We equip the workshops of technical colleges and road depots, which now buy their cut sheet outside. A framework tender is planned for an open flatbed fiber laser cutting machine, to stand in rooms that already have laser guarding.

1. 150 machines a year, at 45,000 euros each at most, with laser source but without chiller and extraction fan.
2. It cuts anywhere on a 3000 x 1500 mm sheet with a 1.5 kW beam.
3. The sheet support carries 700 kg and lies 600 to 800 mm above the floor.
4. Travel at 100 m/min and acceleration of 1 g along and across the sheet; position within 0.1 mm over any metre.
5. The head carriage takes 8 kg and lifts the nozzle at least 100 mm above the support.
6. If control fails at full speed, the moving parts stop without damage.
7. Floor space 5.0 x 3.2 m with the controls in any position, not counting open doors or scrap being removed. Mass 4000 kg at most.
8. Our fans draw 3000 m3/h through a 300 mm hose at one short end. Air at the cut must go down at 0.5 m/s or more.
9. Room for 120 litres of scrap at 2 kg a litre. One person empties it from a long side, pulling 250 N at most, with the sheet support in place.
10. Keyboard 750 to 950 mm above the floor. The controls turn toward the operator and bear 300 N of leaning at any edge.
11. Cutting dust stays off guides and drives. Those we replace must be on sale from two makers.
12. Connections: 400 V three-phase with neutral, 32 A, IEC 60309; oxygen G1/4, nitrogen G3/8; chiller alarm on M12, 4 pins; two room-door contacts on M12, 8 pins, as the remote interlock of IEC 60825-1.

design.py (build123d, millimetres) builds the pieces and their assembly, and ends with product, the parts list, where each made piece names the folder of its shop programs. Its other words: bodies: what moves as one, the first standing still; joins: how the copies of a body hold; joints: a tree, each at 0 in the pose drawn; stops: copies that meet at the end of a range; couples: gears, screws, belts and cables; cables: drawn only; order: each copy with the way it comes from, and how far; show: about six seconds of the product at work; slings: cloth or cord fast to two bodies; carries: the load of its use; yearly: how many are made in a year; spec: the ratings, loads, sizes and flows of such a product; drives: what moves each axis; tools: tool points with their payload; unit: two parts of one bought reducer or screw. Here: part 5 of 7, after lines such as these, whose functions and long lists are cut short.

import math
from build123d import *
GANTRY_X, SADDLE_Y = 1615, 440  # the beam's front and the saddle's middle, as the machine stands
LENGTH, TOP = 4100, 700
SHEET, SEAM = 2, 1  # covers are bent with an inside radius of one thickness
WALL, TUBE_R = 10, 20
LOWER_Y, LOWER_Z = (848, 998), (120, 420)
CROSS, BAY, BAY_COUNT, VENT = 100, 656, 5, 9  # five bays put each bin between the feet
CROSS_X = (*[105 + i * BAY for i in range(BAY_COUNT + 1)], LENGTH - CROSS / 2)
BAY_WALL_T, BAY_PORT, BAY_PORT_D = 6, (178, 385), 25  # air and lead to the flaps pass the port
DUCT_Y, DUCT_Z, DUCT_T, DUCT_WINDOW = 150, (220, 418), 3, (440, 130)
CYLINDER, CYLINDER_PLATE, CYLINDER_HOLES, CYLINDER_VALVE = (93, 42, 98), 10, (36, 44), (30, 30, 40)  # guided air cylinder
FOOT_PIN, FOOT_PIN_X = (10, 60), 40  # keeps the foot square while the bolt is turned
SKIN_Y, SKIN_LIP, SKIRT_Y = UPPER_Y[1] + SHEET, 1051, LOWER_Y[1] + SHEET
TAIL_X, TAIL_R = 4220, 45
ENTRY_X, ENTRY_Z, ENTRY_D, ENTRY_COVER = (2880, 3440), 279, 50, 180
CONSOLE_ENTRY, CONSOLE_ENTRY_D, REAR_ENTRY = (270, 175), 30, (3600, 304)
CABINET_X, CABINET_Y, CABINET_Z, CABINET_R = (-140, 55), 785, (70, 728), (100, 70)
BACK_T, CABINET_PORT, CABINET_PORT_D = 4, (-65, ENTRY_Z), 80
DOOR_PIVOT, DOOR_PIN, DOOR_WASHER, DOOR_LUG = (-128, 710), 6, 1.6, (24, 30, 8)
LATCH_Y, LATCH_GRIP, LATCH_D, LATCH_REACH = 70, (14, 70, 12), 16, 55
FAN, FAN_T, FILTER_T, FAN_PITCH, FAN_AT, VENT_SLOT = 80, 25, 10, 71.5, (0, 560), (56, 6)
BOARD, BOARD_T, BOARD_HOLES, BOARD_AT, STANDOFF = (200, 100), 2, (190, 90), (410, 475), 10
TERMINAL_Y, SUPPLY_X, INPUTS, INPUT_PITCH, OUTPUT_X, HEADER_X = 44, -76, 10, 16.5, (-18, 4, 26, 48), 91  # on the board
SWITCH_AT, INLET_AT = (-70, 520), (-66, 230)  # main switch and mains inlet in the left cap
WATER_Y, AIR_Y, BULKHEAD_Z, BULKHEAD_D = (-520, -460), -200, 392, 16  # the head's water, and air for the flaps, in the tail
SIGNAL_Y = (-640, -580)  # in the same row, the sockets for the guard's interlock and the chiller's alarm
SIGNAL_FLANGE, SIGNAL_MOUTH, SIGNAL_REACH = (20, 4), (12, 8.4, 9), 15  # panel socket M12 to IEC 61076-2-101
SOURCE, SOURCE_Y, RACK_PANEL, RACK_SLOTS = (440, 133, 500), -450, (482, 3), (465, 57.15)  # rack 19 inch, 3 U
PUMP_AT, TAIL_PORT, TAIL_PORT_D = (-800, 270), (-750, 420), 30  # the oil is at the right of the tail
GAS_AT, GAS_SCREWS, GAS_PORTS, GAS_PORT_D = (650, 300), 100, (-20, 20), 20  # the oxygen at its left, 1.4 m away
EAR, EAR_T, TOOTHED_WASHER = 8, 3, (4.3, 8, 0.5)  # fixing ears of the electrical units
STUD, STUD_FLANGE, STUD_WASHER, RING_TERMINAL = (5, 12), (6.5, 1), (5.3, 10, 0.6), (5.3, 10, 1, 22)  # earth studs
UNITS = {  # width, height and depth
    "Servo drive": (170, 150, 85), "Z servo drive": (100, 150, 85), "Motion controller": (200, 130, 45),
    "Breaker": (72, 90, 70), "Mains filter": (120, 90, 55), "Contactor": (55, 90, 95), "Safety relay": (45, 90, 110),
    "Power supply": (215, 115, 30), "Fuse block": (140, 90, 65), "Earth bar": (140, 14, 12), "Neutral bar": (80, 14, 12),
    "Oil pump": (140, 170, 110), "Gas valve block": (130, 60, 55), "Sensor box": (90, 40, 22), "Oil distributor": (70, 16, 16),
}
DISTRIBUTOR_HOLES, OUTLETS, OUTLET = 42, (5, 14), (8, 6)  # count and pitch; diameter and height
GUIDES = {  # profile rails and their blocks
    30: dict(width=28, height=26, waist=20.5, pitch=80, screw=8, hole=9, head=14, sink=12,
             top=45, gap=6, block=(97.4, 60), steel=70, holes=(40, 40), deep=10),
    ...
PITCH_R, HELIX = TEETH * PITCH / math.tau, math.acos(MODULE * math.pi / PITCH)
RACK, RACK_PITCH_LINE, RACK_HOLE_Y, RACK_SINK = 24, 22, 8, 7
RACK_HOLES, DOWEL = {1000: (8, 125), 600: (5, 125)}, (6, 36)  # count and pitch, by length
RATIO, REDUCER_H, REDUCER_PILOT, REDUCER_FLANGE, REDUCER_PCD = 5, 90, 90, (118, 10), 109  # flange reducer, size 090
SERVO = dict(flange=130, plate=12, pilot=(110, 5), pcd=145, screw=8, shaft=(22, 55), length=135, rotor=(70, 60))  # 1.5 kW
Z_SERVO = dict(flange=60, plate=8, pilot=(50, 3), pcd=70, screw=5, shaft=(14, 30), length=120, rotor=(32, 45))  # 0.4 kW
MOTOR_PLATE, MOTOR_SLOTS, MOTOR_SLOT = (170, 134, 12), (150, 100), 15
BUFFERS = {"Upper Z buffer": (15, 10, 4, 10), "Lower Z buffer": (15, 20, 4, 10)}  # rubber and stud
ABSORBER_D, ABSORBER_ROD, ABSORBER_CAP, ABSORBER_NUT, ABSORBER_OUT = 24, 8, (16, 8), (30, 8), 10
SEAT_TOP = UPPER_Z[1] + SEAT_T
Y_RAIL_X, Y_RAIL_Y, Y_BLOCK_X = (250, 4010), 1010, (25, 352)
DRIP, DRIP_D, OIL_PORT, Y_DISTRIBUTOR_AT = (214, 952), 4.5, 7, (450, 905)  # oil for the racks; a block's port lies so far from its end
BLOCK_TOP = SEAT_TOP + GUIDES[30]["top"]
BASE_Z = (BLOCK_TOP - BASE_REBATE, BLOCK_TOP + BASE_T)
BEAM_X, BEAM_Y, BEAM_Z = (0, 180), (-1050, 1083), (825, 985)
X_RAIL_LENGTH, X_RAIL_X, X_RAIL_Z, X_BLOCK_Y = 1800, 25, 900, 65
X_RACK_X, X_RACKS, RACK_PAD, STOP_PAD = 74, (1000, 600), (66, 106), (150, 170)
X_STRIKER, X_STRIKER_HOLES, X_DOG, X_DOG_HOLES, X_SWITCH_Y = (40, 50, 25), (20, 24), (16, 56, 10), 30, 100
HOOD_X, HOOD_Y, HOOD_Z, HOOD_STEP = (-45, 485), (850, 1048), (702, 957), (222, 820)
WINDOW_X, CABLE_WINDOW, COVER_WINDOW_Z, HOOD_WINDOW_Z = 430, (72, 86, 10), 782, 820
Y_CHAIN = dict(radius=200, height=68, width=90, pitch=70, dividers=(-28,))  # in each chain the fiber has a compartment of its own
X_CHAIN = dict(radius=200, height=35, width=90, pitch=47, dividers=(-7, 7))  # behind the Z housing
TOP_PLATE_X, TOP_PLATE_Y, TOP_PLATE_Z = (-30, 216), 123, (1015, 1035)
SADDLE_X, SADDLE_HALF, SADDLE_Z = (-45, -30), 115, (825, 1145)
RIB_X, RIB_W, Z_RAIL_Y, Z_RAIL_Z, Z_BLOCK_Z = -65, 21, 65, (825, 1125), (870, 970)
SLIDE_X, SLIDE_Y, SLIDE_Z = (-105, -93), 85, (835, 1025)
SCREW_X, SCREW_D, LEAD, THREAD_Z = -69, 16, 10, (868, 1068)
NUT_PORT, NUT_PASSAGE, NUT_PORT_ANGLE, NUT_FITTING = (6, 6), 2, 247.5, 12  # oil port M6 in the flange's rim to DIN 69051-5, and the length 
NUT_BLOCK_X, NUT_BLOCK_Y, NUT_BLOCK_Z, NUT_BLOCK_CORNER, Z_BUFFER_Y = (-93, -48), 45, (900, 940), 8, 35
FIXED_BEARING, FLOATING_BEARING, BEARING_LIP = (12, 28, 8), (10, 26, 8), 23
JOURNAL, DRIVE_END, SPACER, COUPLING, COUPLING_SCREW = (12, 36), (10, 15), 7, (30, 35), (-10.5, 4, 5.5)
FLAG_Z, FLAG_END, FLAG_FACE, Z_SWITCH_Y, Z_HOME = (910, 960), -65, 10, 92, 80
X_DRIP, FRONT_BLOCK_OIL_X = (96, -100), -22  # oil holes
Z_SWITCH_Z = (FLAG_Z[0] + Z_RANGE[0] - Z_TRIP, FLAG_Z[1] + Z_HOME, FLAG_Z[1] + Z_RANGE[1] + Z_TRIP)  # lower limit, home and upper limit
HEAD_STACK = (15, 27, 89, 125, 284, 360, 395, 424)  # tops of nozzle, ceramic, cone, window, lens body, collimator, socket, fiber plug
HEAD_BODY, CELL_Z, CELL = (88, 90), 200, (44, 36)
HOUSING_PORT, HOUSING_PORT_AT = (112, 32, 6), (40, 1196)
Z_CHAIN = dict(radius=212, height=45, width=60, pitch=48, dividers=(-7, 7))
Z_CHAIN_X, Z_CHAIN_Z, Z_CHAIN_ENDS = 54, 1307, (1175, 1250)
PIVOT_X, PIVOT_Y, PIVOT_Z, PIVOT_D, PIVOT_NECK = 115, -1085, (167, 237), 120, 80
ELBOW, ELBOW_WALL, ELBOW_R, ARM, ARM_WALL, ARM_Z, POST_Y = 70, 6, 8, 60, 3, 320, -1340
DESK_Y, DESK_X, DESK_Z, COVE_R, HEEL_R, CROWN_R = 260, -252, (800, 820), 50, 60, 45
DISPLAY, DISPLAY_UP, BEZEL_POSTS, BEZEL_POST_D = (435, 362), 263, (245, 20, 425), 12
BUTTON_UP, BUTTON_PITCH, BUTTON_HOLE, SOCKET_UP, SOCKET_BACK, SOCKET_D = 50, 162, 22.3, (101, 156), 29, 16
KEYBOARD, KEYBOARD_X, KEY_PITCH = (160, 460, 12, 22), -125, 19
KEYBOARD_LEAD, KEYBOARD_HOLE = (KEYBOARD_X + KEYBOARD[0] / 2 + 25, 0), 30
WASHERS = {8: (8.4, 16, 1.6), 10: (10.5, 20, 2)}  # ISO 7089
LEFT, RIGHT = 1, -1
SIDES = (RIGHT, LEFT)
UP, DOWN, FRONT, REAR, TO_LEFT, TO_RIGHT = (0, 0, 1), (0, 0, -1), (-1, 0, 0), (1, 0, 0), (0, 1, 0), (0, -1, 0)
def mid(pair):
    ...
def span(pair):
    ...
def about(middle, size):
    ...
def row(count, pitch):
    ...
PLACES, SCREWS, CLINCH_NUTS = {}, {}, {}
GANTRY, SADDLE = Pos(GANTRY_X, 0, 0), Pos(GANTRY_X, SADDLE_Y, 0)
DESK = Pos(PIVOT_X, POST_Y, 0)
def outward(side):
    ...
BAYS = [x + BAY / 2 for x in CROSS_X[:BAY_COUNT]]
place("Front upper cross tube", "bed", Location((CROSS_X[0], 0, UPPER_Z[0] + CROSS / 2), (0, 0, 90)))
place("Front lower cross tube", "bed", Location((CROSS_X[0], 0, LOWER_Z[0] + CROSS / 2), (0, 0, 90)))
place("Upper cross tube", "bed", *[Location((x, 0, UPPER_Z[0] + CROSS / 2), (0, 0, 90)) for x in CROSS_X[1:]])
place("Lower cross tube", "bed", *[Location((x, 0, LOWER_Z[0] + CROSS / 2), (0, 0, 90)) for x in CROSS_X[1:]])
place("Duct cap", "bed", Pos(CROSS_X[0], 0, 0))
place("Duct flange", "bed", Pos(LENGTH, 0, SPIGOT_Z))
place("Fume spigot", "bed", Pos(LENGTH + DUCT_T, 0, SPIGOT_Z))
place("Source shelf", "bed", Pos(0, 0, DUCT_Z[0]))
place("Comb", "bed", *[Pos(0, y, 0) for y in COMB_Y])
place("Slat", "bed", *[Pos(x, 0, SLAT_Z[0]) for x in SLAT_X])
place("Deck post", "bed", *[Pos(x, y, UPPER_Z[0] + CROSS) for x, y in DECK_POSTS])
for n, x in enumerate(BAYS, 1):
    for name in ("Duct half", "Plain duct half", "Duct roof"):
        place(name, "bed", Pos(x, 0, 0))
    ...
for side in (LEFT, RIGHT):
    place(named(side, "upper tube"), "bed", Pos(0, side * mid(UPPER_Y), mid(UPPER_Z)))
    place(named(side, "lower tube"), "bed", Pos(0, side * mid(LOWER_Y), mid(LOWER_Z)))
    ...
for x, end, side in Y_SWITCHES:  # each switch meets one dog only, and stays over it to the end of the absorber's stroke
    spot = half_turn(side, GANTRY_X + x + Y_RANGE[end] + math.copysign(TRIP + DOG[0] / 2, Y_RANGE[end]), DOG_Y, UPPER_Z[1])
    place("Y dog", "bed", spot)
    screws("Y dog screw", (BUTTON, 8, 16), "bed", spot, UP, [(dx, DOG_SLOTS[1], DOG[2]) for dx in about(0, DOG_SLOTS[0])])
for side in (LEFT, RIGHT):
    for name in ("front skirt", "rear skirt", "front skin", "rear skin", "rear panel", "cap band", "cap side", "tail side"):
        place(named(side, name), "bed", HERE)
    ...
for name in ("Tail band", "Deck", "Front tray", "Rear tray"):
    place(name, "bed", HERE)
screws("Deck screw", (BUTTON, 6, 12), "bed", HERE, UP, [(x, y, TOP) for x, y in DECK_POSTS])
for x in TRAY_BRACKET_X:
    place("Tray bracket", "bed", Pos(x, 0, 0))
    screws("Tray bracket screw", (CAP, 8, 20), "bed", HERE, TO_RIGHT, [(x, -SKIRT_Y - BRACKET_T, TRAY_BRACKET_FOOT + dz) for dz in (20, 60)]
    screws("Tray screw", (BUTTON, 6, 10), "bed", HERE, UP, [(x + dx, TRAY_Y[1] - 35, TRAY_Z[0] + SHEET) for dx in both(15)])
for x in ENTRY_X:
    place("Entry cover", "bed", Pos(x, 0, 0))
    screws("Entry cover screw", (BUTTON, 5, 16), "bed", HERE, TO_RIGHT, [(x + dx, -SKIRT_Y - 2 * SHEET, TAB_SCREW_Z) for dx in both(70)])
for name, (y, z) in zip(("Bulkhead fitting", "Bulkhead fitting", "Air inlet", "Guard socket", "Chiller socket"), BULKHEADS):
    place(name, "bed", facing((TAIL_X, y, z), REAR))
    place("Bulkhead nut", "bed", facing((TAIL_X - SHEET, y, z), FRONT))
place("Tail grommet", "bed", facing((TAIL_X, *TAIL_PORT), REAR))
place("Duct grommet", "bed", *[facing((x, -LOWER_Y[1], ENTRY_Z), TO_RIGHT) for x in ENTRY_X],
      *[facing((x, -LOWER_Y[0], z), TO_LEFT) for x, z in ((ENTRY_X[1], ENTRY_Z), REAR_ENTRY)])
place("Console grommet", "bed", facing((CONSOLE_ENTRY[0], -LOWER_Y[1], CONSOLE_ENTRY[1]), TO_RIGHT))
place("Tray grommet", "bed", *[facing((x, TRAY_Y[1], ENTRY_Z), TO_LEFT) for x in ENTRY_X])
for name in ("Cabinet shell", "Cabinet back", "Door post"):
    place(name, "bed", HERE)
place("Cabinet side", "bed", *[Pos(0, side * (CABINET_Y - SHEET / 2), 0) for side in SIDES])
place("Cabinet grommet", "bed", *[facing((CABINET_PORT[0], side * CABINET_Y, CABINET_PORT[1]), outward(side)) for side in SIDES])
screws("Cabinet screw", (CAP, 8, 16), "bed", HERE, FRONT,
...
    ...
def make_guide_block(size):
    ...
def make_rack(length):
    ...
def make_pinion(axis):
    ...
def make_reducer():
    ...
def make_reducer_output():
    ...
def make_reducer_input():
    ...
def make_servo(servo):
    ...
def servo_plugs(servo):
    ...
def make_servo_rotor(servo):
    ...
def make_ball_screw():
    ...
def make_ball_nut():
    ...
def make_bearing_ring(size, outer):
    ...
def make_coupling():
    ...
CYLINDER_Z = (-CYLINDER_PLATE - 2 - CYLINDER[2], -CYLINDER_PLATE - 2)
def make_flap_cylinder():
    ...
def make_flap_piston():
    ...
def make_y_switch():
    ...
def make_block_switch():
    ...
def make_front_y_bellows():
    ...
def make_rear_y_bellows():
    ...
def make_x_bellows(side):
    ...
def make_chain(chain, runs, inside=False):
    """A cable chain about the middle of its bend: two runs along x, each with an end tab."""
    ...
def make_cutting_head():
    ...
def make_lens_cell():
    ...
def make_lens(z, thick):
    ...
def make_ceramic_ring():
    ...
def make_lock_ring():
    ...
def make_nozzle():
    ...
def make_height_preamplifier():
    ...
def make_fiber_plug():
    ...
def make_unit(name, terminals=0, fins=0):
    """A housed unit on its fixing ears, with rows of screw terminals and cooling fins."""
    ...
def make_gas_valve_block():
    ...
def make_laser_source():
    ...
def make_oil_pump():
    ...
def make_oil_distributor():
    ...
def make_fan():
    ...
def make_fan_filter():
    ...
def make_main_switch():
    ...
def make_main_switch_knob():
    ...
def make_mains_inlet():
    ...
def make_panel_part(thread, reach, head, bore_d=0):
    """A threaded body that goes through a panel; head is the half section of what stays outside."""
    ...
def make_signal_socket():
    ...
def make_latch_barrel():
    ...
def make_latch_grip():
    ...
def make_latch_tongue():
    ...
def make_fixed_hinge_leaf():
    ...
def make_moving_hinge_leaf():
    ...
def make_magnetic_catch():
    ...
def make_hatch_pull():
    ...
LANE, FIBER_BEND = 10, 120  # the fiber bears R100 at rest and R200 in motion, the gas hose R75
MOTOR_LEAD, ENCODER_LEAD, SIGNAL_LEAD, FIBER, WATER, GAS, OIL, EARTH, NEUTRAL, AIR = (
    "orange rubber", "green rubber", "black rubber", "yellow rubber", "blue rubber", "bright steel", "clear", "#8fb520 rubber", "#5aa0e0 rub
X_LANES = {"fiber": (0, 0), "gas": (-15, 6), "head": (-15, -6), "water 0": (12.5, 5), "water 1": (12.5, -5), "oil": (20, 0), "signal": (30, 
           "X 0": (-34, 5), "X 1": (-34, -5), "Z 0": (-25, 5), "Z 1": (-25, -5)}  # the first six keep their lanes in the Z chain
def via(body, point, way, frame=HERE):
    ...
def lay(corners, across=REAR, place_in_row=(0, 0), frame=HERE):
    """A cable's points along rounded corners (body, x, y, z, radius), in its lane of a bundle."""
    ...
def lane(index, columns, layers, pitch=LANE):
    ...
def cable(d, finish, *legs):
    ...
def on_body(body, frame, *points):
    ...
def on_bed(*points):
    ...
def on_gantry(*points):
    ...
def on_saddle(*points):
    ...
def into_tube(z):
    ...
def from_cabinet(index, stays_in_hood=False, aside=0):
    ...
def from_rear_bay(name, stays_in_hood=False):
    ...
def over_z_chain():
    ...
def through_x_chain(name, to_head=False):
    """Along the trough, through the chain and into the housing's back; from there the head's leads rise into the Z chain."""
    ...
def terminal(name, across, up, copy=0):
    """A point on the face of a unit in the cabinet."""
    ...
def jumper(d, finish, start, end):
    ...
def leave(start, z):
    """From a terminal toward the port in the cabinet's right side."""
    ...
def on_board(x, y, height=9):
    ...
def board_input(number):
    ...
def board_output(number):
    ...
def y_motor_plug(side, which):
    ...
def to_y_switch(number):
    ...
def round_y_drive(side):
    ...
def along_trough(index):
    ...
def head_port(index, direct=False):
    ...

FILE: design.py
def to_console(index):
    y, (x, z) = -mid(LOWER_Y), CONSOLE_ENTRY
    return lay(into_tube(ENTRY_Z - 26) + [
        ("bed", x - 70, y, ENTRY_Z - 26, 35), ("bed", x - 70, y, z, 35), ("bed", x, y, z, 32), ("bed", x, PIVOT_Y, z, 30), ("bed", x, PIVOT_Y, z - 62, 30),
        ("bed", PIVOT_X, PIVOT_Y, z - 62, 35), ("console", PIVOT_X, PIVOT_Y, ARM_Z, 32), ("console", PIVOT_X, POST_Y, ARM_Z, 32),
        ("console", PIVOT_X, POST_Y, DESK_Z[0] - 12)], REAR, lane(index, 3, 1, 7)) + on_body("console", DESK, ((20, row(3, 8)[index], DESK_Z[1] - 6), REAR), ((70, row(3, 8)[index], DESK_Z[1]), (0.9, 0, 0.4)))


def behind_screen(x, up, back, way):
    return via("console", (x, up, -back), (SCREEN * Pos(way)).position - SCREEN.position, SCREEN)


def to_rear_bay(index, within=(0, 0)):
    (x, z), (across, up) = REAR_ENTRY, lane(index, 3, 2, 9)
    return lay(into_tube(z) + [("bed", x, -mid(LOWER_Y), z, 50), ("bed", x, 40 - LOWER_Y[0], z)], REAR, (across + within[0], up + within[1]))


def from_bulkhead(y, reach=22):
    return on_bed(((TAIL_X - reach, y, BULKHEAD_Z), FRONT), ((TAIL_X - SOURCE[2] - 60, y, BULKHEAD_Z), FRONT))


def to_flap(x, aside, up):
    """Along the duct's right side, and down to the valve of the flap at x."""
    y, z, low = aside - BAY_PORT[0], BAY_PORT[1] + up, DUCT_Z[0] - CYLINDER[1] / 2
    return lay([("bed", x + 120, y, z), ("bed", x + 2 * up, y, z, 45), ("bed", x + 2 * up, y, low, 45), ("bed", x + 2 * up, DUCT_Y + CYLINDER_Z[0] - CYLINDER_VALVE[2], low)])


def flap_lines():
    """Each valve has a lead of its own; one air line feeds them all, with a tee in each bay."""
    enter = lambda aside, up: on_bed(((CROSS_X[-2] + CROSS, aside - BAY_PORT[0], BAY_PORT[1] + up), FRONT))
    leads = [cable(3, SIGNAL_LEAD, leave(terminal("Motion controller", 20 + 2 * aside, -59), 415), to_rear_bay(1, lane(i, 3, 2, 3)),
                   on_bed(((REAR_ENTRY[0] - 20, aside - 280, 360), TO_LEFT)), enter(aside, -4), to_flap(x, aside, -4))
             for i, (x, aside) in enumerate(zip(BAYS, row(BAY_COUNT, 3)))]
    return leads + [cable(8, AIR, from_bulkhead(AIR_Y), enter(0, 4), to_flap(BAYS[0], 0, 4))] + [cable(8, AIR, to_flap(x, 0, 4)) for x in BAYS[1:]]


def to_pump(aside):
    """From the rear bay out through the tail, and down onto the pump."""
    y, z = TAIL_PORT[0] + aside, TAIL_PORT[1]
    return on_bed(((TAIL_X - SOURCE[2], y, 330), REAR), ((LENGTH - 20, y, 380), (0.95, 0, 0.3)), ((TAIL_X, y, z), REAR),
                  ((TAIL_X + 45, y, PUMP_AT[1] + UNITS["Oil pump"][1] / 2), DOWN))


def backward(leg):
    return [[body, point, [0 - c for c in way]] for body, point, way in leg[::-1]]

def from_stud(number):
    """The start of an earth lead, in the barrel of a ring terminal."""
    body, spot = PLACES["Ring terminal"][number - 1]
    return via(body, (RING_TERMINAL[3], 0, 3.2), DOWN, spot)


def to_earth_bar(way, heading):
    end = terminal("Earth bar", row(12, 11)[way - 1], 0)
    return via("bed", (-80 + 4 * way, end[1] - 45 * heading[1], 190 + 3 * way), heading) + via("bed", end, REAR)


def earth_leads():
    inlet = via("bed", (INLET_AT[0] + 15, SKIRT_Y - 30, INLET_AT[1]), TO_RIGHT)
    leads = [cable(5, EARTH, start, via("bed", (CABINET_PORT[0] + dx, CABINET_Y, ENTRY_Z + dz), TO_RIGHT), via("bed", (-80 + 4 * way, 690, 190 + 3 * way), TO_RIGHT),
                   to_earth_bar(way, TO_RIGHT))
             for start, dx, dz, way in ((inlet, 0, -24, 12), (from_stud(3) + via("bed", (-95, 990, 385), TO_RIGHT), -20, -12, 11),
                                        (from_stud(4) + via("bed", (-40, 835, 300), DOWN), 20, -12, 10))]
    for number, side, way in ((1, RIGHT, 1), (2, LEFT, 9)):  # a loop lets the door swing
        slack = via("bed", (-100, side * 715, 215), outward(side)) + via("bed", (-60, side * 715, 190 + 3 * way), outward(-side))
        leads.append(cable(4, EARTH, from_stud(number), slack, to_earth_bar(way, outward(-side))))
    ends = [terminal("Servo drive", 5, -69, copy) for copy in range(3)] + [terminal("Z servo drive", 5, -69), terminal("Power supply", -20, -51), terminal("Mains filter", 0, -39)]
    return leads + [jumper(3, EARTH, terminal("Earth bar", across, 0), end) for across, end in zip(row(12, 11)[1:], ends)]


def oil_outlet(number, outlet):
    """The start of a line at an outlet of a distributor."""
    (body, spot), (_, width, depth) = PLACES["Oil distributor"][number - 1], UNITS["Oil distributor"]
    return via(body, (row(*OUTLETS)[outlet], width / 2 + OUTLET[1], depth / 2), Plane(spot).y_dir, spot)


def oil_inlet(number, end):
    """The end of a main line at one of the two ports behind the outlets."""
    (body, spot), (_, width, depth) = PLACES["Oil distributor"][number - 1], UNITS["Oil distributor"]
    return via(body, (row(*OUTLETS)[end], -width / 2, depth / 2), Plane(spot).y_dir, spot)


def oil_lines():
    """Distributors 1 and 2 are on the left and right base, 3 on the saddle and 4 on the slide."""
    port_y, high = about(Y_DISTRIBUTOR_AT[1], 56), BASE_Z[1] + 32
    out_of_right = backward(oil_inlet(2, -1)) + on_gantry(((474, -port_y[0], high + 10), UP), ((452, -HOOD_Y[0], HOOD_WINDOW_Z - 28), TO_LEFT))
    to_z_chain = lay([("saddle", Z_CHAIN_X + Z_CHAIN["radius"], SADDLE_Y, Z_CHAIN_ENDS[1]), *over_z_chain()], TO_RIGHT, X_LANES["oil"], GANTRY)
    mains = [
        backward(to_pump(6)) + on_bed(((3520, TAIL_PORT[0], 300), FRONT)) + from_rear_bay("oil", True) + on_gantry(((474, -port_y[1] - 8, high + 10), DOWN)) + oil_inlet(2, 0),
        out_of_right + along_trough(3) + on_gantry(((474, port_y[0] + 8, high + 10), DOWN)) + oil_inlet(1, 0),
        out_of_right + through_x_chain("oil") + on_saddle(((230, -100, 1180), FRONT), ((30, -103, 1180), FRONT)) + oil_inlet(3, -1),
        backward(oil_inlet(3, 0)) + on_saddle(((30, -85, 1165), REAR), ((215, -85, 1165), REAR)) + to_z_chain
        + on_body("slide", SADDLE, ((-135, -80, 1060), DOWN), ((-128, -93, 975), DOWN)) + oil_inlet(4, 0)]
    lines = []
    for number, side in ((1, LEFT), (2, RIGHT)):
        ends = [(Y_OIL_X[1], Y_RAIL_Y, BLOCK_TOP - 1), (*DRIP, SEAT_TOP + RACK + 3), (Y_OIL_X[0], Y_RAIL_Y, BLOCK_TOP - 1)]
        for i, (x, y, z) in enumerate(ends):
            way = [((420 - 6 * i, side * 975, high), outward(side))] + [((at, side * (1016 + 6 * i), high), FRONT) for at in (370, x + 60)] * (i > 0)
            lines.append(oil_outlet(number, 2 + side * (2 - i)) + on_gantry(*way, *[((x, side * y, at), DOWN) for at in (BASE_Z[1] + 4, z)]))
    top_block, front_block = TOP_PLATE_Z[0] - 1, X_RAIL_Z + (GUIDES[20]["block"][1] - 1) / 2
    for outlet, (x, y), z in zip((4, 3, 2, 1, 0), (X_DRIP, *X_OIL), (BEAM_Z[1] + RACK + 3, *[top_block, front_block] * 2)):
        way = [((-2 + 6 * (z == top_block), -20, 1062), TO_LEFT)] * (y > 0)
        lines.append(oil_outlet(3, outlet) + on_saddle(*way, *[((x, y, at), DOWN) for at in (TOP_PLATE_Z[1] + 4, z)]))
    x, y, low = SLIDE_X[1] + 8, Z_RAIL_Y + (GUIDES[15]["block"][1] - 1) / 2, SLIDE_Z[0] - 12
    ports = [block_ports(15, z)[end] for end, z in enumerate(Z_BLOCK_Z)]
    loop = lambda z: ((-70, -104, z), DOWN if z < Z_DISTRIBUTOR_Z else UP)
    under = [loop(860), ((mid(SLIDE_X), -60, low), TO_LEFT), ((mid(SLIDE_X), 80, low), TO_LEFT)]
    into_nut = on_body("slide", NUT_SEAT * NUT_PORT_SEAT, *[((0, 0, z), -Plane(NUT_PORT_SEAT).z_dir) for z in (NUT_FITTING, 0)])
    for outlet, way in enumerate(([loop(975), ((x, -y, ports[1]), TO_LEFT)], [*under, ((mid(SLIDE_X), 104, 860), UP), ((mid(SLIDE_X), 104, 965), UP), ((x, y, ports[1]), TO_RIGHT)],
                                  [((-74, -84, Z_DISTRIBUTOR_Z), TO_LEFT), ((-85, -70, Z_DISTRIBUTOR_Z - 3), (0, 0.9, -0.4)), ((SLIDE_X[1] + 4, -NUT_BLOCK_Y, NUT_BLOCK_Z[0]), (0.2, 0.6, -0.8))],
                                  [*under, ((x, 100, low + 12), UP), ((x, y, ports[0]), TO_RIGHT)], [loop(865), ((x, -y, ports[0]), TO_LEFT)])):
        lines.append(oil_outlet(4, outlet) + on_body("slide", SADDLE, *way) + into_nut * (outlet == 2))
    return [cable(4, OIL, main) for main in mains] + [cable(3, OIL, line) for line in lines]


def gathered(z, first, *others):
    """The start of a lead at a terminal, and the cores that join it from the others."""
    node = via("bed", (-80, BOARD_AT[0] - BOARD[0] / 2 - 2 * LANE, z), TO_RIGHT)
    return [cable(2, SIGNAL_LEAD, via("bed", start, FRONT), node) for start in others], via("bed", first, FRONT) + node

def harness():
    source_x, gas_x = TAIL_X - SOURCE[2], TAIL_X - GAS_PORT_D
    box_x, box_y, box_z = SENSOR_BOX_AT[0] + UNITS["Sensor box"][2], *SENSOR_BOX_AT[1:]
    x_motor, (gas_y, gas_lead_y) = X_RACK_X + RACK_PITCH_LINE + PITCH_R, (GAS_AT[0] + y for y in GAS_PORTS)
    cores, (signal_start, gas_start) = zip(
        gathered(375, *map(board_input, range(4, 9))), gathered(395, board_output(2), board_output(3), terminal("Motion controller", 85, -59)))
    leads = sum(cores, [])
    for which, (d, finish) in enumerate(((9, MOTOR_LEAD), (7, ENCODER_LEAD))):
        drives = [leave(terminal("Servo drive", 50 - 90 * which, -69, i), 372 - 10 * i - 30 * which) for i in range(3)]
        x_plug, z_plug = TOP_PLATE_Z[1] + MOTOR_PLATE[2] + REDUCER_H + servo_plugs(SERVO)[which], Z_MOTOR_Z + servo_plugs(Z_SERVO)[which]
        leads += [
            cable(d, finish, drives[0], from_cabinet(which, True), y_motor_plug(RIGHT, which)),
            cable(d, finish, drives[1], from_cabinet(3 + which), along_trough(which), y_motor_plug(LEFT, which)),
            cable(d, finish, drives[2], from_cabinet(6 + which), through_x_chain(f"X {which}"),
                  on_saddle(((230, 108, 1185 - 12 * which), FRONT), ((x_motor + 30, 113, x_plug), FRONT), ((x_motor, SERVO["flange"] / 2 + 18, x_plug), TO_RIGHT))),
            cable(d - 1, finish, leave(terminal("Z servo drive", 30 - 50 * which, -69), 312 - 10 * which), from_cabinet(9 + which), through_x_chain(f"Z {which}"),
                  on_saddle(((215, 85, 1175 - 10 * which), FRONT), ((40, 92, 1175 - 10 * which), FRONT), ((SCREW_X, Z_SERVO["flange"] / 2 + 18, z_plug), TO_RIGHT))),
            cable(6, WATER, from_bulkhead(WATER_Y[which]), from_rear_bay(f"water {which}"), through_x_chain(f"water {which}", True), head_port(2 * which)),
        ]
    leads += [
        *[cable(4, SIGNAL_LEAD, leave(board_input(terminal_number), 365 + aside), from_cabinet(2, True, aside), round_y_drive(RIGHT), to_y_switch(number))
          for number, terminal_number, aside in ((2, 1, -2), (3, 3, 2))],
        cable(4, SIGNAL_LEAD, leave(board_input(2), 360), from_cabinet(5), along_trough(2), round_y_drive(LEFT), to_y_switch(1)),
        cable(8, SIGNAL_LEAD, signal_start, from_cabinet(8), through_x_chain("signal"),
              on_saddle(((215, -78, 1192), FRONT), ((60, -78, 1192), FRONT), ((25, 0, 1150), TO_LEFT), ((box_x, box_y, box_z), FRONT))),
        cable(8, SIGNAL_LEAD, leave(terminal("Motion controller", -60, -59), 400), from_cabinet(11), through_x_chain("head", True), head_port(3)),
        cable(8, FIBER, lay([("bed", source_x, SOURCE_Y, ENTRY_Z), ("bed", ENTRY_X[1] + 13, SOURCE_Y, ENTRY_Z, 2 * FIBER_BEND), ("bed", ENTRY_X[1] + 13, -740, ENTRY_Z)], TO_LEFT),
              from_rear_bay("fiber"), through_x_chain("fiber", True), via("slide", (0, 0, HEAD_STACK[-1]), DOWN, HEAD)),
        cable(10, GAS, lay([("bed", gas_x, gas_y, GAS_AT[1]), ("bed", 3500, gas_y, GAS_AT[1], 90), ("bed", 3500, gas_y, 490, 90), ("bed", 3500, -330, 490, 150),
                            ("bed", ENTRY_X[1] - 10, -680, ENTRY_Z, 150), ("bed", ENTRY_X[1] - 10, -770, ENTRY_Z)], TO_LEFT),
              from_rear_bay("gas"), through_x_chain("gas", True), head_port(1, True)),
        cable(3, SIGNAL_LEAD, via("slide", (0, 56, CELL_Z - 35), DOWN, HEAD), via("slide", (0, 50, 85), DOWN, HEAD), via("slide", (0, 29, 60), TO_RIGHT, HEAD)),
    ]
    for i, z in enumerate(Z_SWITCH_Z):
        leads.append(cable(3, SIGNAL_LEAD, on_saddle(((SADDLE_X[0] - 13 + 4 * i, Z_SWITCH_Y + 15, z), TO_LEFT), ((SADDLE_X[0] - 13 + 4 * i, 117, z + 12), UP),
                                                     ((-32, 119, box_z + 16 - 6 * i), REAR), ((-19, box_y + 45, box_z + 16 - 6 * i), TO_RIGHT))))
    for side in SIDES:
        y = side * X_SWITCH_Y
        leads.append(cable(3, SIGNAL_LEAD, on_saddle(((mid(STOP_PAD) + 26, y, 1006), REAR), ((214, y, 1006), REAR), ((230, y, 1022), UP), ((218, y, 1037.5), FRONT),
                                                     ((60, y, 1042), FRONT), ((box_x, box_y + 10 * side - 25, box_z - 10), FRONT))))
    underside, over_duct = DISPLAY_UP - 120, [(REAR_ENTRY[0], y, z, 50) for y, z in ((-300, REAR_ENTRY[1]), (-300, 470), (gas_lead_y, 470), (gas_lead_y, GAS_AT[1]))]
    leads += [
        cable(6, SIGNAL_LEAD, leave(terminal("Motion controller", -30, -59), 245), to_console(0), behind_screen(80, 60, 40, TO_LEFT), behind_screen(80, underside, 40, TO_LEFT)),
        cable(6, SIGNAL_LEAD, leave(terminal("Power supply", -60, -51), 235), to_console(1), behind_screen(55, 60, 40, TO_LEFT), behind_screen(55, underside, 40, TO_LEFT)),
        cable(6, SIGNAL_LEAD, leave(terminal("Safety relay", -10, -39), 225), to_console(2), behind_screen(BUTTON_PITCH - 11, BUTTON_UP, 35, REAR)),
        *[cable(3, SIGNAL_LEAD, behind_screen(x - 11, BUTTON_UP, 25, FRONT), behind_screen(x - BUTTON_PITCH + 11, BUTTON_UP, 25, FRONT)) for x in (0, BUTTON_PITCH)],
        *[cable(4, SIGNAL_LEAD, behind_screen(DESK_Y - 20, up, SOCKET_BACK, FRONT), behind_screen(160, up + 60, 35, FRONT)) for up in SOCKET_UP],
        cable(3, SIGNAL_LEAD, via("console", (KEYBOARD_X + KEYBOARD[0] / 2, 0, DESK_Z[1] + 12), REAR, DESK), via("console", (*KEYBOARD_LEAD, DESK_Z[1]), (0.3, 0, -1), DESK),
              via("console", (20, -20, DESK_Z[1] - 5), REAR, DESK), behind_screen(-60, 60, 40, TO_LEFT), behind_screen(-60, underside, 40, TO_LEFT)),
        *[cable(d, SIGNAL_LEAD, leave(start, z), to_rear_bay(index), on_bed(((source_x, y, REAR_ENTRY[1] + 20), REAR))) for d, start, z, index, y in (
            (9, terminal("Fuse block", -50, -39), 215, 2, -640), (7, terminal("Motion controller", 0, -59), 410, 3, -600), (5, terminal("Safety relay", 10, -39), 205, 4, -560))],
        *[cable(4, SIGNAL_LEAD, leave(start, z), to_rear_bay(5, (aside, 0)), to_pump(aside - 4)) for start, z, aside in ((board_output(4), 500, -2), (board_input(10), 385, 2))],
        *[cable(5, SIGNAL_LEAD, leave(start, z), to_rear_bay(index, (aside, 0)), backward(from_bulkhead(y, SIGNAL_REACH))) for y, (start, z, index, aside) in zip(SIGNAL_Y, (
            (terminal("Safety relay", 18, -39), 195, 0, -8), (terminal("Motion controller", -85, -59), 405, 4, 8)))],
        cable(6, SIGNAL_LEAD, gas_start, to_rear_bay(0),
              lay([("bed", REAR_ENTRY[0], -700, REAR_ENTRY[1]), *[("bed", *corner) for corner in over_duct], ("bed", gas_x, gas_lead_y, GAS_AT[1])])),
        cable(14, SIGNAL_LEAD, via("bed", (INLET_AT[0], SKIRT_Y - 30, INLET_AT[1]), TO_RIGHT), via("bed", (INLET_AT[0], 910, 320), UP),
              via("bed", (SWITCH_AT[0], SKIN_Y - SHEET - 50, SWITCH_AT[1] - 14), TO_LEFT)),
        cable(14, SIGNAL_LEAD, via("bed", (SWITCH_AT[0], SKIN_Y - SHEET - 50, SWITCH_AT[1] + 14), TO_RIGHT), via("bed", (SWITCH_AT[0], 860, 400), DOWN),
              via("bed", (CABINET_PORT[0], CABINET_Y, ENTRY_Z), TO_RIGHT), via("bed", terminal("Breaker", 0, 39), REAR)),
        cable(3, SIGNAL_LEAD, via("bed", (FAN_AT[0], FAN_AT[1] - FAN / 2, CABINET_Z[0] + FILTER_T + 15), TO_RIGHT), via("bed", (-30, 200, 190), (0, -0.6, 0.8)),
              via("bed", terminal("Power supply", 0, -51), REAR)),
        jumper(10, SIGNAL_LEAD, terminal("Breaker", 0, -39), terminal("Mains filter", 40, -39)),
        jumper(10, SIGNAL_LEAD, terminal("Mains filter", -40, 39), terminal("Contactor", 15, 39)),
        jumper(10, SIGNAL_LEAD, terminal("Contactor", 15, -39), terminal("Contactor", 15, 39, 1)),
        jumper(10, SIGNAL_LEAD, terminal("Contactor", 15, -39, 1), terminal("Fuse block", 0, -39)),
        jumper(6, SIGNAL_LEAD, terminal("Mains filter", -20, -39), terminal("Fuse block", 58, -39)),
        jumper(6, SIGNAL_LEAD, terminal("Fuse block", 58, 39), terminal("Power supply", 60, -51)),
        *[jumper(d, NEUTRAL, terminal("Neutral bar", across, 0), end) for d, across, end in (
            (5, 30, terminal("Mains filter", -42, -39)), (3, 6, terminal("Power supply", 30, -51)), (3, -18, terminal("Z servo drive", 17, 69)))],
        *[jumper(5, SIGNAL_LEAD, terminal("Safety relay", 14 - 9 * copy, 39), terminal("Contactor", -15, 39, copy)) for copy in range(2)],
        jumper(4, SIGNAL_LEAD, terminal("Power supply", 60, 51), terminal("Safety relay", -14, 39)),
        jumper(4, SIGNAL_LEAD, terminal("Power supply", 20, 51), terminal("Motion controller", 60, -59)),
        jumper(5, SIGNAL_LEAD, terminal("Safety relay", 3, 39), on_board(SUPPLY_X, TERMINAL_Y)),
        jumper(5, SIGNAL_LEAD, terminal("Safety relay", -3, 39), terminal("Motion controller", 40, -59)),
        jumper(3, SIGNAL_LEAD, terminal("Z servo drive", 30, -69), board_output(1)),
        jumper(3, SIGNAL_LEAD, terminal("Motion controller", 0, -59), board_input(9)),
        jumper(7, SIGNAL_LEAD, terminal("Motion controller", 80, 59), on_board(HEADER_X, 0, 7)),
    ]
    for name, copy in (("Servo drive", 0), ("Servo drive", 1), ("Servo drive", 2), ("Z servo drive", 0)):  # mains, commands, and safe torque off with quick stop
        leads += [jumper(8, SIGNAL_LEAD, terminal("Fuse block", -25, 39), terminal(name, 35, 69, copy)),
                  jumper(5, SIGNAL_LEAD, terminal("Motion controller", -80 + 20 * copy, 59), terminal(name, -25, 69, copy)),
                  jumper(5, SIGNAL_LEAD, terminal("Safety relay", -5, -39), terminal(name, -8, -69, copy))]
    return leads + flap_lines() + oil_lines() + earth_leads()


# ================================================================ assembly
def placed(name, piece):
    return [spot * piece for _, spot in PLACES[name]]


if __name__ == "__main__":
    assembly = Compound(children=[
        *placed("Front upper cross tube", make_front_upper_cross_tube()),  # Front upper cross tube
        *placed("Front lower cross tube", make_front_lower_cross_tube()),  # Front lower cross tube
        *placed("Upper cross tube", make_upper_cross_tube()),  # Upper cross tube
        *placed("Lower cross tube", make_lower_cross_tube()),  # Lower cross tube
        *placed("Duct cap", make_duct_cap()),  # Duct cap
        *placed("Duct flange", make_duct_flange()),  # Duct flange
        *placed("Fume spigot", make_fume_spigot()),  # Fume spigot
        *placed("Source shelf", make_source_shelf()),  # Source shelf
        *placed("Comb", make_comb()),  # Comb
        *placed("Slat", make_slat()),  # Slat
        *placed("Deck post", make_deck_post()),  # Deck post
        *placed("Scrap bin", make_scrap_bin()),  # Scrap bin
        *placed("Bin runner", make_bin_runner()),  # Bin runner
        *placed("Bin handle", make_bin_handle()),  # Bin handle
        *placed("Roller stud", make_roller_stud()),  # Roller stud
        *placed("Roller", make_roller()),  # Roller
        *placed("Left upper tube", make_left_upper_tube()),  # Left upper tube
        *placed("Left lower tube", make_left_lower_tube()),  # Left lower tube
        *placed("Left rail seat 1", make_left_rail_seat_1()),  # Left rail seat 1
        *placed("Left rail seat 2", make_left_rail_seat_2()),  # Left rail seat 2
        *placed("Left rail seat 3", make_left_rail_seat_3()),  # Left rail seat 3
        *placed("Left rail seat 4", make_left_rail_seat_4()),  # Left rail seat 4
        *placed("Tube stiffener", make_tube_stiffener()),  # Tube stiffener
        *placed("End plate", make_end_plate()),  # End plate
        *placed("Rear end plate", make_rear_end_plate()),  # Rear end plate
        *placed("Bay wall", make_bay_wall()),  # Bay wall
        *placed("Duct half", make_duct_half()),  # Duct half
        *placed("Plain duct half", make_plain_duct_half()),  # Plain duct half
        *placed("Duct roof", make_duct_roof()),  # Duct roof
        *placed("Flap", make_flap()),  # Flap
        *placed("Flap cylinder", make_flap_cylinder()),  # Flap cylinder
        *placed("Flap piston", make_flap_piston()),  # Flap piston
        *placed("Flap screw", make_screw("Flap screw")),  # Flap screw
        *placed("Cylinder screw", make_screw("Cylinder screw")),  # Cylinder screw
        *placed("Cylinder nut", make_clinch_nut()),  # Cylinder nut
        *placed("Bay grommet", make_grommet((BAY_PORT_D,), BAY_WALL_T)),  # Bay grommet
        *placed("Rear duct half", make_rear_duct_half()),  # Rear duct half
        *placed("Hopper plate", make_hopper_plate()),  # Hopper plate
        *placed("Hopper end", make_hopper_end()),  # Hopper end
        *placed("Foot pad", make_foot_pad()),  # Foot pad
        *placed("Foot", make_foot()),  # Foot
        *placed("Foot pin", make_spring_pin(*FOOT_PIN)),  # Foot pin
        *placed("Levelling bolt", make_levelling_bolt()),  # Levelling bolt
        *placed("Levelling nut", make_nut(20, 30, 10)),  # Levelling nut
        *placed("Y dog", make_y_dog()),  # Y dog
        *placed("Y dog screw", make_screw("Y dog screw")),  # Y dog screw
        *placed("Y stop", make_y_stop()),  # Y stop
        *placed("Y buffer", make_absorber("Y buffer")),  # Y buffer
        *placed("Buffer nut", make_nut(ABSORBER_D, *ABSORBER_NUT)),  # Buffer nut
        *placed("Rail guard", make_rail_guard()),  # Rail guard
        *placed("Bellows ledge", make_bellows_ledge()),  # Bellows ledge
        *placed("Guard screw", make_screw("Guard screw")),  # Guard screw
        *placed("Right upper tube", make_right_upper_tube()),  # Right upper tube
        *placed("Right lower tube", make_right_lower_tube()),  # Right lower tube
        *placed("Right rail seat 1", make_right_rail_seat_1()),  # Right rail seat 1
        *placed("Right rail seat 2", make_right_rail_seat_2()),  # Right rail seat 2
        *placed("Right rail seat 3", make_right_rail_seat_3()),  # Right rail seat 3

        *placed("Right rail seat 4", make_right_rail_seat_4()),  # Right rail seat 4
        *placed("Left front skirt", make_left_front_skirt()),  # Left front skirt
        *placed("Left rear skirt", make_left_rear_skirt()),  # Left rear skirt
        *placed("Left front skin", make_left_front_skin()),  # Left front skin
        *placed("Left rear skin", make_left_rear_skin()),  # Left rear skin
        *placed("Left rear panel", make_left_rear_panel()),  # Left rear panel
        *placed("Left cap band", make_left_cap_band()),  # Left cap band
        *placed("Left cap side", make_left_cap_side()),  # Left cap side
        *placed("Left tail side", make_left_tail_side()),  # Left tail side
        *placed("Trim", make_trim()),  # Trim
        *placed("Skin screw", make_screw("Skin screw")),  # Skin screw
        *placed("Tab screw", make_screw("Tab screw")),  # Tab screw
        *placed("Skirt screw", make_screw("Skirt screw")),  # Skirt screw
        *placed("Cap screw", make_screw("Cap screw")),  # Cap screw
        *placed("Right front skirt", make_right_front_skirt()),  # Right front skirt
        *placed("Right rear skirt", make_right_rear_skirt()),  # Right rear skirt
        *placed("Right front skin", make_right_front_skin()),  # Right front skin
        *placed("Right rear skin", make_right_rear_skin()),  # Right rear skin
        *placed("Right rear panel", make_right_rear_panel()),  # Right rear panel
        *placed("Right cap band", make_right_cap_band()),  # Right cap band
        *placed("Right cap side", make_right_cap_side()),  # Right cap side
        *placed("Right tail side", make_right_tail_side()),  # Right tail side
        *placed("Tail band", make_tail_band()),  # Tail band
        *placed("Deck", make_deck()),  # Deck
        *placed("Front tray", make_front_tray()),  # Front tray
        *placed("Rear tray", make_rear_tray()),  # Rear tray
        *placed("Deck screw", make_screw("Deck screw")),  # Deck screw
        *placed("Tray bracket", make_tray_bracket()),  # Tray bracket
        *placed("Tray bracket screw", make_screw("Tray bracket screw")),  # Tray bracket screw
        *placed("Tray screw", make_screw("Tray screw")),  # Tray screw
        *placed("Entry cover", make_entry_cover()),  # Entry cover
        *placed("Entry cover screw", make_screw("Entry cover screw")),  # Entry cover screw
        *placed("Bulkhead fitting", make_panel_part(BULKHEAD_D, 22, [(10, 0), (10, 14)], 6)),  # Bulkhead fitting
        *placed("Air inlet", make_panel_part(BULKHEAD_D, 22, [(10, 0), (10, 6), (6, 6), (6, 26)], 8)),  # Air inlet
        *placed("Guard socket", make_signal_socket()),  # Guard socket
        *placed("Chiller socket", make_signal_socket()),  # Chiller socket
        *placed("Tail grommet", make_grommet((TAIL_PORT_D,))),  # Tail grommet
        *placed("Bulkhead nut", make_nut(BULKHEAD_D, 19, 3)),  # Bulkhead nut
        *placed("Duct grommet", make_grommet((ENTRY_D,), WALL)),  # Duct grommet
        *placed("Console grommet", make_grommet((CONSOLE_ENTRY_D,), WALL)),  # Console grommet
        *placed("Tray grommet", make_grommet((ENTRY_D,))),  # Tray grommet
        *placed("Cabinet shell", make_cabinet_shell()),  # Cabinet shell
        *placed("Cabinet back", make_cabinet_back()),  # Cabinet back
        *placed("Door post", make_door_post()),  # Door post
        *placed("Cabinet side", make_cabinet_side()),  # Cabinet side
        *placed("Cabinet grommet", make_grommet((CABINET_PORT_D,))),  # Cabinet grommet
        *placed("Cabinet screw", make_screw("Cabinet screw")),  # Cabinet screw
        *placed("Cabinet door", make_cabinet_door()),  # Cabinet door
        *placed("Door lug", make_door_lug()),  # Door lug
        *placed("Door pin", make_door_pin()),  # Door pin
        *placed("Door washer", make_ring(6.4, 12, DOOR_WASHER)),  # Door washer
        *placed("Latch barrel", make_latch_barrel()),  # Latch barrel
        *placed("Latch nut", make_nut(LATCH_D, 19, 3)),  # Latch nut
        *placed("Latch grip", make_latch_grip()),  # Latch grip
        *placed("Latch tongue", make_latch_tongue()),  # Latch tongue
        *placed("Latch screw", make_screw("Latch screw")),  # Latch screw
        *placed("Earth stud", make_earth_stud()),  # Earth stud
        *placed("Ring terminal", make_ring_terminal()),  # Ring terminal
        *placed("Stud washer", make_ring(*STUD_WASHER)),  # Stud washer
        *placed("Stud nut", make_nut(STUD[0], 8, 4.7)),  # Stud nut
        *placed("Servo drive", make_unit("Servo drive", 14, 12)),  # Servo drive
        *placed("Unit screw", make_screw("Unit screw")),  # Unit screw
        *placed("Z servo drive", make_unit("Z servo drive", 8, 7)),  # Z servo drive
        *placed("Motion controller", make_unit("Motion controller", 16)),  # Motion controller
        *placed("Breaker", make_unit("Breaker", 4)),  # Breaker
        *placed("Mains filter", make_unit("Mains filter", 4)),  # Mains filter
        *placed("Contactor", make_unit("Contactor", 4)),  # Contactor
        *placed("Safety relay", make_unit("Safety relay", 4)),  # Safety relay
        *placed("Power supply", make_unit("Power supply", 7, 12)),  # Power supply
        *placed("Fuse block", make_unit("Fuse block", 8)),  # Fuse block
        *placed("Earth bar", make_unit("Earth bar", 12)),  # Earth bar
        *placed("Neutral bar", make_unit("Neutral bar", 6)),  # Neutral bar
        *placed("Earth screw", make_screw("Earth screw")),  # Earth screw
        *placed("Toothed washer", make_ring(*TOOTHED_WASHER)),  # Toothed washer
        *placed("Standoff", make_ring(3, 4.2, STANDOFF)),  # Standoff
        *placed("Terminal board", make_terminal_board()),  # Terminal board
        *placed("Board screw", make_screw("Board screw")),  # Board screw
        *placed("Fan filter", make_fan_filter()),  # Fan filter
        *placed("Fan", make_fan()),  # Fan
        *placed("Fan screw", make_screw("Fan screw")),  # Fan screw
        *placed("Fan nut", make_clinch_nut()),  # Fan nut
        *placed("Main switch", make_main_switch()),  # Main switch
        *placed("Main switch knob", make_main_switch_knob()),  # Main switch knob
        *placed("Mains inlet", make_mains_inlet()),  # Mains inlet
        *placed("Main switch screw", make_screw("Main switch screw")),  # Main switch screw
        *placed("Inlet screw", make_screw("Inlet screw")),  # Inlet screw
        *placed("Inlet nut", make_clinch_nut()),  # Inlet nut
        *placed("Laser source", make_laser_source()),  # Laser source
        *placed("Source screw", make_screw("Source screw")),  # Source screw
        *placed("Source nut", make_clinch_nut(6)),  # Source nut
        *placed("Oil pump", make_oil_pump()),  # Oil pump
        *placed("Pump screw", make_screw("Pump screw")),  # Pump screw
        *placed("Pump nut", make_clinch_nut()),  # Pump nut
        *placed("Y rail", make_rail(30, span(Y_RAIL_X))),  # Y rail
        *placed("Y rail screw", make_screw("Y rail screw")),  # Y rail screw
        *placed("Y block", make_guide_block(30)),  # Y block
        *placed("Y block screw", make_screw("Y block screw")),  # Y block screw
        *placed("Rack 1000", make_rack(1000)),  # Rack 1000
        *placed("Y rack screw", make_screw("Y rack screw")),  # Y rack screw
        *placed("Y rack dowel", make_dowel(*DOWEL)),  # Y rack dowel
        *placed("Motor plate", make_motor_plate()),  # Motor plate
        *placed("Reducer", make_reducer()),  # Reducer
        *placed("Mesh block", make_mesh_block()),  # Mesh block
        *placed("Servo motor", make_servo(SERVO)),  # Servo motor
        *placed("Motor plate washer", make_ring(*WASHERS[8])),  # Motor plate washer
        *placed("Motor plate screw", make_screw("Motor plate screw")),  # Motor plate screw
        *placed("Reducer screw", make_screw("Reducer screw")),  # Reducer screw
        *placed("Servo screw", make_screw("Servo screw")),  # Servo screw
        *placed("Mesh block screw", make_screw("Mesh block screw")),  # Mesh block screw
        *placed("Mesh screw", make_screw("Mesh screw")),  # Mesh screw
        *placed("Servo rotor", make_servo_rotor(SERVO)),  # Servo rotor
        *placed("Reducer input", make_reducer_input()),  # Reducer input
        *placed("Reducer output", make_reducer_output()),  # Reducer output
        *placed("Y pinion", make_pinion("Y")),  # Y pinion
        *placed("Y pinion screw", make_screw("Y pinion screw")),  # Y pinion screw
        *placed("Left base", make_left_base()),  # Left base
        *placed("Left hood", make_left_hood()),  # Left hood
        *placed("Hood screw", make_screw("Hood screw")),  # Hood screw
        *placed("Hood lid", make_hood_lid()),  # Hood lid
        *placed("Hood lid screw", make_screw("Hood lid screw")),  # Hood lid screw
        *placed("Hood lid nut", make_clinch_nut()),  # Hood lid nut
        *placed("Window grommet", make_grommet(CABLE_WINDOW)),  # Window grommet
        *placed("Cheek", make_cheek()),  # Cheek
        *placed("Cheek screw", make_screw("Cheek screw")),  # Cheek screw
        *placed("Beam screw", make_screw("Beam screw")),  # Beam screw
        *placed("Striker", make_striker()),  # Striker
        *placed("Striker screw", make_screw("Striker screw")),  # Striker screw
        *placed("Y switch", make_y_switch()),  # Y switch
        *placed("Y switch nut", make_nut(12, 17, 4)),  # Y switch nut
        *placed("Front Y bellows", make_front_y_bellows()),  # Front Y bellows
        *placed("Rear Y bellows", make_rear_y_bellows()),  # Rear Y bellows
        *placed("Bellows anchor screw", make_screw("Bellows anchor screw")),  # Bellows anchor screw
        *placed("Y bellows screw", make_screw("Y bellows screw")),  # Y bellows screw
        *placed("Cover wall", make_cover_wall()),  # Cover wall
        *placed("Left cover band", make_left_cover_band()),  # Left cover band
        *placed("Left cover post", make_left_cover_post()),  # Left cover post
        *placed("Left cover lid", make_left_cover_lid()),  # Left cover lid
        *placed("Cover rim", make_cover_rim()),  # Cover rim
        *placed("Tail rim", make_tail_rim()),  # Tail rim
        *placed("Rim screw", make_screw("Rim screw")),  # Rim screw
        *placed("Rim nut", make_clinch_nut()),  # Rim nut
        *placed("Cover wall screw", make_screw("Cover wall screw")),  # Cover wall screw
        *placed("Cover lid screw", make_screw("Cover lid screw")),  # Cover lid screw
        *placed("X stop", make_x_stop()),  # X stop
        *placed("X buffer", make_absorber("X buffer")),  # X buffer
        *placed("X stop screw", make_screw("X stop screw")),  # X stop screw
        *placed("X striker", make_x_striker()),  # X striker
        *placed("X striker screw", make_screw("X striker screw")),  # X striker screw
        *placed("X dog", make_x_dog()),  # X dog
        *placed("X dog screw", make_screw("X dog screw")),  # X dog screw
        *placed("Left X bellows", make_x_bellows(LEFT)),  # Left X bellows
        *placed("X bellows anchor screw", make_screw("X bellows anchor screw")),  # X bellows anchor screw
        *placed("X bellows anchor nut", make_clinch_nut()),  # X bellows anchor nut
        *placed("X bellows screw", make_screw("X bellows screw")),  # X bellows screw
        *placed("X bellows nut", make_clinch_nut()),  # X bellows nut
        *placed("Right base", make_right_base()),  # Right base
        *placed("Right hood", make_right_hood()),  # Right hood
        *placed("Right cover band", make_right_cover_band()),  # Right cover band
        *placed("Right cover post", make_right_cover_post()),  # Right cover post
        *placed("Right cover lid", make_right_cover_lid()),  # Right cover lid
        *placed("Right X bellows", make_x_bellows(RIGHT)),  # Right X bellows
        *placed("Beam", make_beam()),  # Beam
        *placed("Trough", make_trough()),  # Trough
        *placed("Y chain bracket", make_y_chain_bracket()),  # Y chain bracket
        *placed("Y chain bracket screw", make_screw("Y chain bracket screw")),  # Y chain bracket screw
        *placed("Oil distributor", make_oil_distributor()),  # Oil distributor
        *placed("Distributor screw", make_screw("Distributor screw")),  # Distributor screw
        *placed("Trough bracket", make_trough_bracket()),  # Trough bracket
        *placed("Trough bracket screw", make_screw("Trough bracket screw")),  # Trough bracket screw
        *placed("Trough screw", make_screw("Trough screw")),  # Trough screw
        *placed("Y chain", make_chain(Y_CHAIN, Y_CHAIN_RUNS)),  # Y chain
        *placed("Y chain anchor screw", make_screw("Y chain anchor screw")),  # Y chain anchor screw
        *placed("Y chain screw", make_screw("Y chain screw")),  # Y chain screw
        *placed("X rail", make_rail(20, X_RAIL_LENGTH)),  # X rail
        *placed("X rail screw", make_screw("X rail screw")),  # X rail screw
        *placed("X block", make_guide_block(20)),  # X block
        *placed("X block screw", make_screw("X block screw")),  # X block screw
        *placed("X rack screw", make_screw("X rack screw")),  # X rack screw
        *placed("X rack dowel", make_dowel(*DOWEL)),  # X rack dowel
        *placed("Rack 600", make_rack(600)),  # Rack 600
        *placed("X pinion", make_pinion("X")),  # X pinion
        *placed("X pinion screw", make_screw("X pinion screw")),  # X pinion screw
        *placed("Top plate", make_top_plate()),  # Top plate
        *placed("Saddle plate", make_saddle_plate()),  # Saddle plate
        *placed("X chain bracket", make_x_chain_bracket()),  # X chain bracket
        *placed("Left housing side", make_left_housing_side()),  # Left housing side
        *placed("Right housing side", make_right_housing_side()),  # Right housing side
        *placed("Housing back", make_housing_back()),  # Housing back
        *placed("Chain bridge", make_chain_bridge()),  # Chain bridge
        *placed("Brow fascia", make_brow_fascia()),  # Brow fascia
        *placed("Saddle screw", make_screw("Saddle screw")),  # Saddle screw
        *placed("X switch", make_block_switch()),  # X switch
        *placed("X switch screw", make_screw("X switch screw")),  # X switch screw
        *placed("X chain", make_chain(X_CHAIN, X_CHAIN_RUNS)),  # X chain
        *placed("X chain anchor screw", make_screw("X chain anchor screw")),  # X chain anchor screw
        *placed("X chain screw", make_screw("X chain screw")),  # X chain screw
        *placed("Sensor box", make_unit("Sensor box", 4)),  # Sensor box
        *placed("Box screw", make_screw("Box screw")),  # Box screw
        *placed("Z rail", make_rail(15, span(Z_RAIL_Z))),  # Z rail
        *placed("Z rail screw", make_screw("Z rail screw")),  # Z rail screw
        *placed("Z block", make_guide_block(15)),  # Z block
        *placed("Z block screw", make_screw("Z block screw")),  # Z block screw
        *placed("Fixed bearing block", make_fixed_bearing_block()),  # Fixed bearing block
        *placed("Floating bearing block", make_floating_bearing_block()),  # Floating bearing block
        *placed("Bearing cap", make_bearing_cap()),  # Bearing cap
        *placed("Z motor plate", make_z_motor_plate()),  # Z motor plate
        *placed("Bearing block screw", make_screw("Bearing block screw")),  # Bearing block screw
        *placed("Bearing cap screw", make_screw("Bearing cap screw")),  # Bearing cap screw
        *placed("Z motor plate screw", make_screw("Z motor plate screw")),  # Z motor plate screw
        *placed("Z motor screw", make_screw("Z motor screw")),  # Z motor screw
        *placed("Z motor", make_servo(Z_SERVO)),  # Z motor
        *placed("Z motor rotor", make_servo_rotor(Z_SERVO)),  # Z motor rotor
        *placed("Ball screw", make_ball_screw()),  # Ball screw
        *placed("Fixed bearing inner ring", make_bearing_ring(FIXED_BEARING, False)),  # Fixed bearing inner ring
        *placed("Floating bearing inner ring", make_bearing_ring(FLOATING_BEARING, False)),  # Floating bearing inner ring
        *placed("Fixed bearing outer ring", make_bearing_ring(FIXED_BEARING, True)),  # Fixed bearing outer ring
        *placed("Floating bearing outer ring", make_bearing_ring(FLOATING_BEARING, True)),  # Floating bearing outer ring
        *placed("Bearing spacer", make_ring(JOURNAL[0] + 0.02, 17, SPACER)),  # Bearing spacer
        *placed("Bearing nut", make_bearing_nut()),  # Bearing nut
        *placed("Coupling", make_coupling()),  # Coupling
        *placed("Coupling screw", make_screw("Coupling screw")),  # Coupling screw
        *placed("Ball nut", make_ball_nut()),  # Ball nut
        *placed("Nut block", make_nut_block()),  # Nut block
        *placed("Ball nut screw", make_screw("Ball nut screw")),  # Ball nut screw
        *placed("Upper Z buffer", make_buffer(*BUFFERS["Upper Z buffer"])),  # Upper Z buffer
        *placed("Lower Z buffer", make_buffer(*BUFFERS["Lower Z buffer"])),  # Lower Z buffer
        *placed("Z slide", make_z_slide()),  # Z slide
        *placed("Z flag", make_z_flag()),  # Z flag
        *placed("Z chain bracket", make_z_chain_bracket()),  # Z chain bracket
        *placed("Nut block screw", make_screw("Nut block screw")),  # Nut block screw
        *placed("Flag screw", make_screw("Flag screw")),  # Flag screw
        *placed("Z chain bracket screw", make_screw("Z chain bracket screw")),  # Z chain bracket screw
        *placed("Z switch", make_block_switch()),  # Z switch
        *placed("Z switch screw", make_screw("Z switch screw")),  # Z switch screw
        *placed("Cutting head", make_cutting_head()),  # Cutting head
        *placed("Collimating lens", make_lens(HEAD_STACK[4], 6)),  # Collimating lens
        *placed("Protective window", make_lens(mid(HEAD_STACK[2:4]), 2)),  # Protective window
        *placed("Ceramic ring", make_ceramic_ring()),  # Ceramic ring
        *placed("Lock ring", make_lock_ring()),  # Lock ring
        *placed("Nozzle", make_nozzle()),  # Nozzle
        *placed("Height preamplifier", make_height_preamplifier()),  # Height preamplifier
        *placed("Fiber plug", make_fiber_plug()),  # Fiber plug
        *placed("Lens cell", make_lens_cell()),  # Lens cell
        *placed("Focus lens", make_lens(CELL_Z, 6)),  # Focus lens
        *placed("Head screw", make_screw("Head screw")),  # Head screw
        *placed("Z chain", make_chain(Z_CHAIN, Z_CHAIN_RUNS, True)),  # Z chain
        *placed("Z chain screw", make_screw("Z chain screw")),  # Z chain screw
        *placed("Z chain anchor screw", make_screw("Z chain anchor screw")),  # Z chain anchor screw
        *placed("Housing grommet", make_grommet(HOUSING_PORT)),  # Housing grommet
        *placed("Hatch", make_hatch()),  # Hatch
        *placed("Hatch fascia", make_hatch_fascia()),  # Hatch fascia
        *placed("Hatch window", make_hatch_window()),  # Hatch window
        *placed("Housing screw", make_screw("Housing screw")),  # Housing screw
        *placed("Right housing lid", make_right_housing_lid()),  # Right housing lid
        *placed("Lid screw", make_screw("Lid screw")),  # Lid screw
        *placed("Lid nut", make_clinch_nut()),  # Lid nut
        *placed("Left housing lid", make_left_housing_lid()),  # Left housing lid
        *placed("Fixed hinge leaf", make_fixed_hinge_leaf()),  # Fixed hinge leaf
        *placed("Moving hinge leaf", make_moving_hinge_leaf()),  # Moving hinge leaf
        *placed("Hinge screw", make_screw("Hinge screw")),  # Hinge screw
        *placed("Hinge nut", make_clinch_nut()),  # Hinge nut
        *placed("Hatch screw", make_screw("Hatch screw")),  # Hatch screw
        *placed("Hatch nut", make_clinch_nut()),  # Hatch nut
        *placed("Magnetic catch", make_magnetic_catch()),  # Magnetic catch
        *placed("Catch screw", make_screw("Catch screw")),  # Catch screw
        *placed("Hatch pull", make_hatch_pull()),  # Hatch pull
        *placed("Pull screw", make_screw("Pull screw")),  # Pull screw
        *placed("Pull nut", make_clinch_nut()),  # Pull nut
        *placed("Gas valve block", make_gas_valve_block()),  # Gas valve block
        *placed("Valve screw", make_screw("Valve screw")),  # Valve screw
        *placed("Wall plate", make_wall_plate()),  # Wall plate
        *placed("Pivot bracket", make_pivot_bracket()),  # Pivot bracket
        *placed("Pivot bush", make_pivot_bush()),  # Pivot bush
        *placed("Friction screw", make_set_screw_brass_screw()),  # Friction screw
        *placed("Friction tip", make_set_screw_brass_tip()),  # Friction tip
        *placed("Wall plate screw", make_screw("Wall plate screw")),  # Wall plate screw
        *placed("Pivot bracket screw", make_screw("Pivot bracket screw")),  # Pivot bracket screw
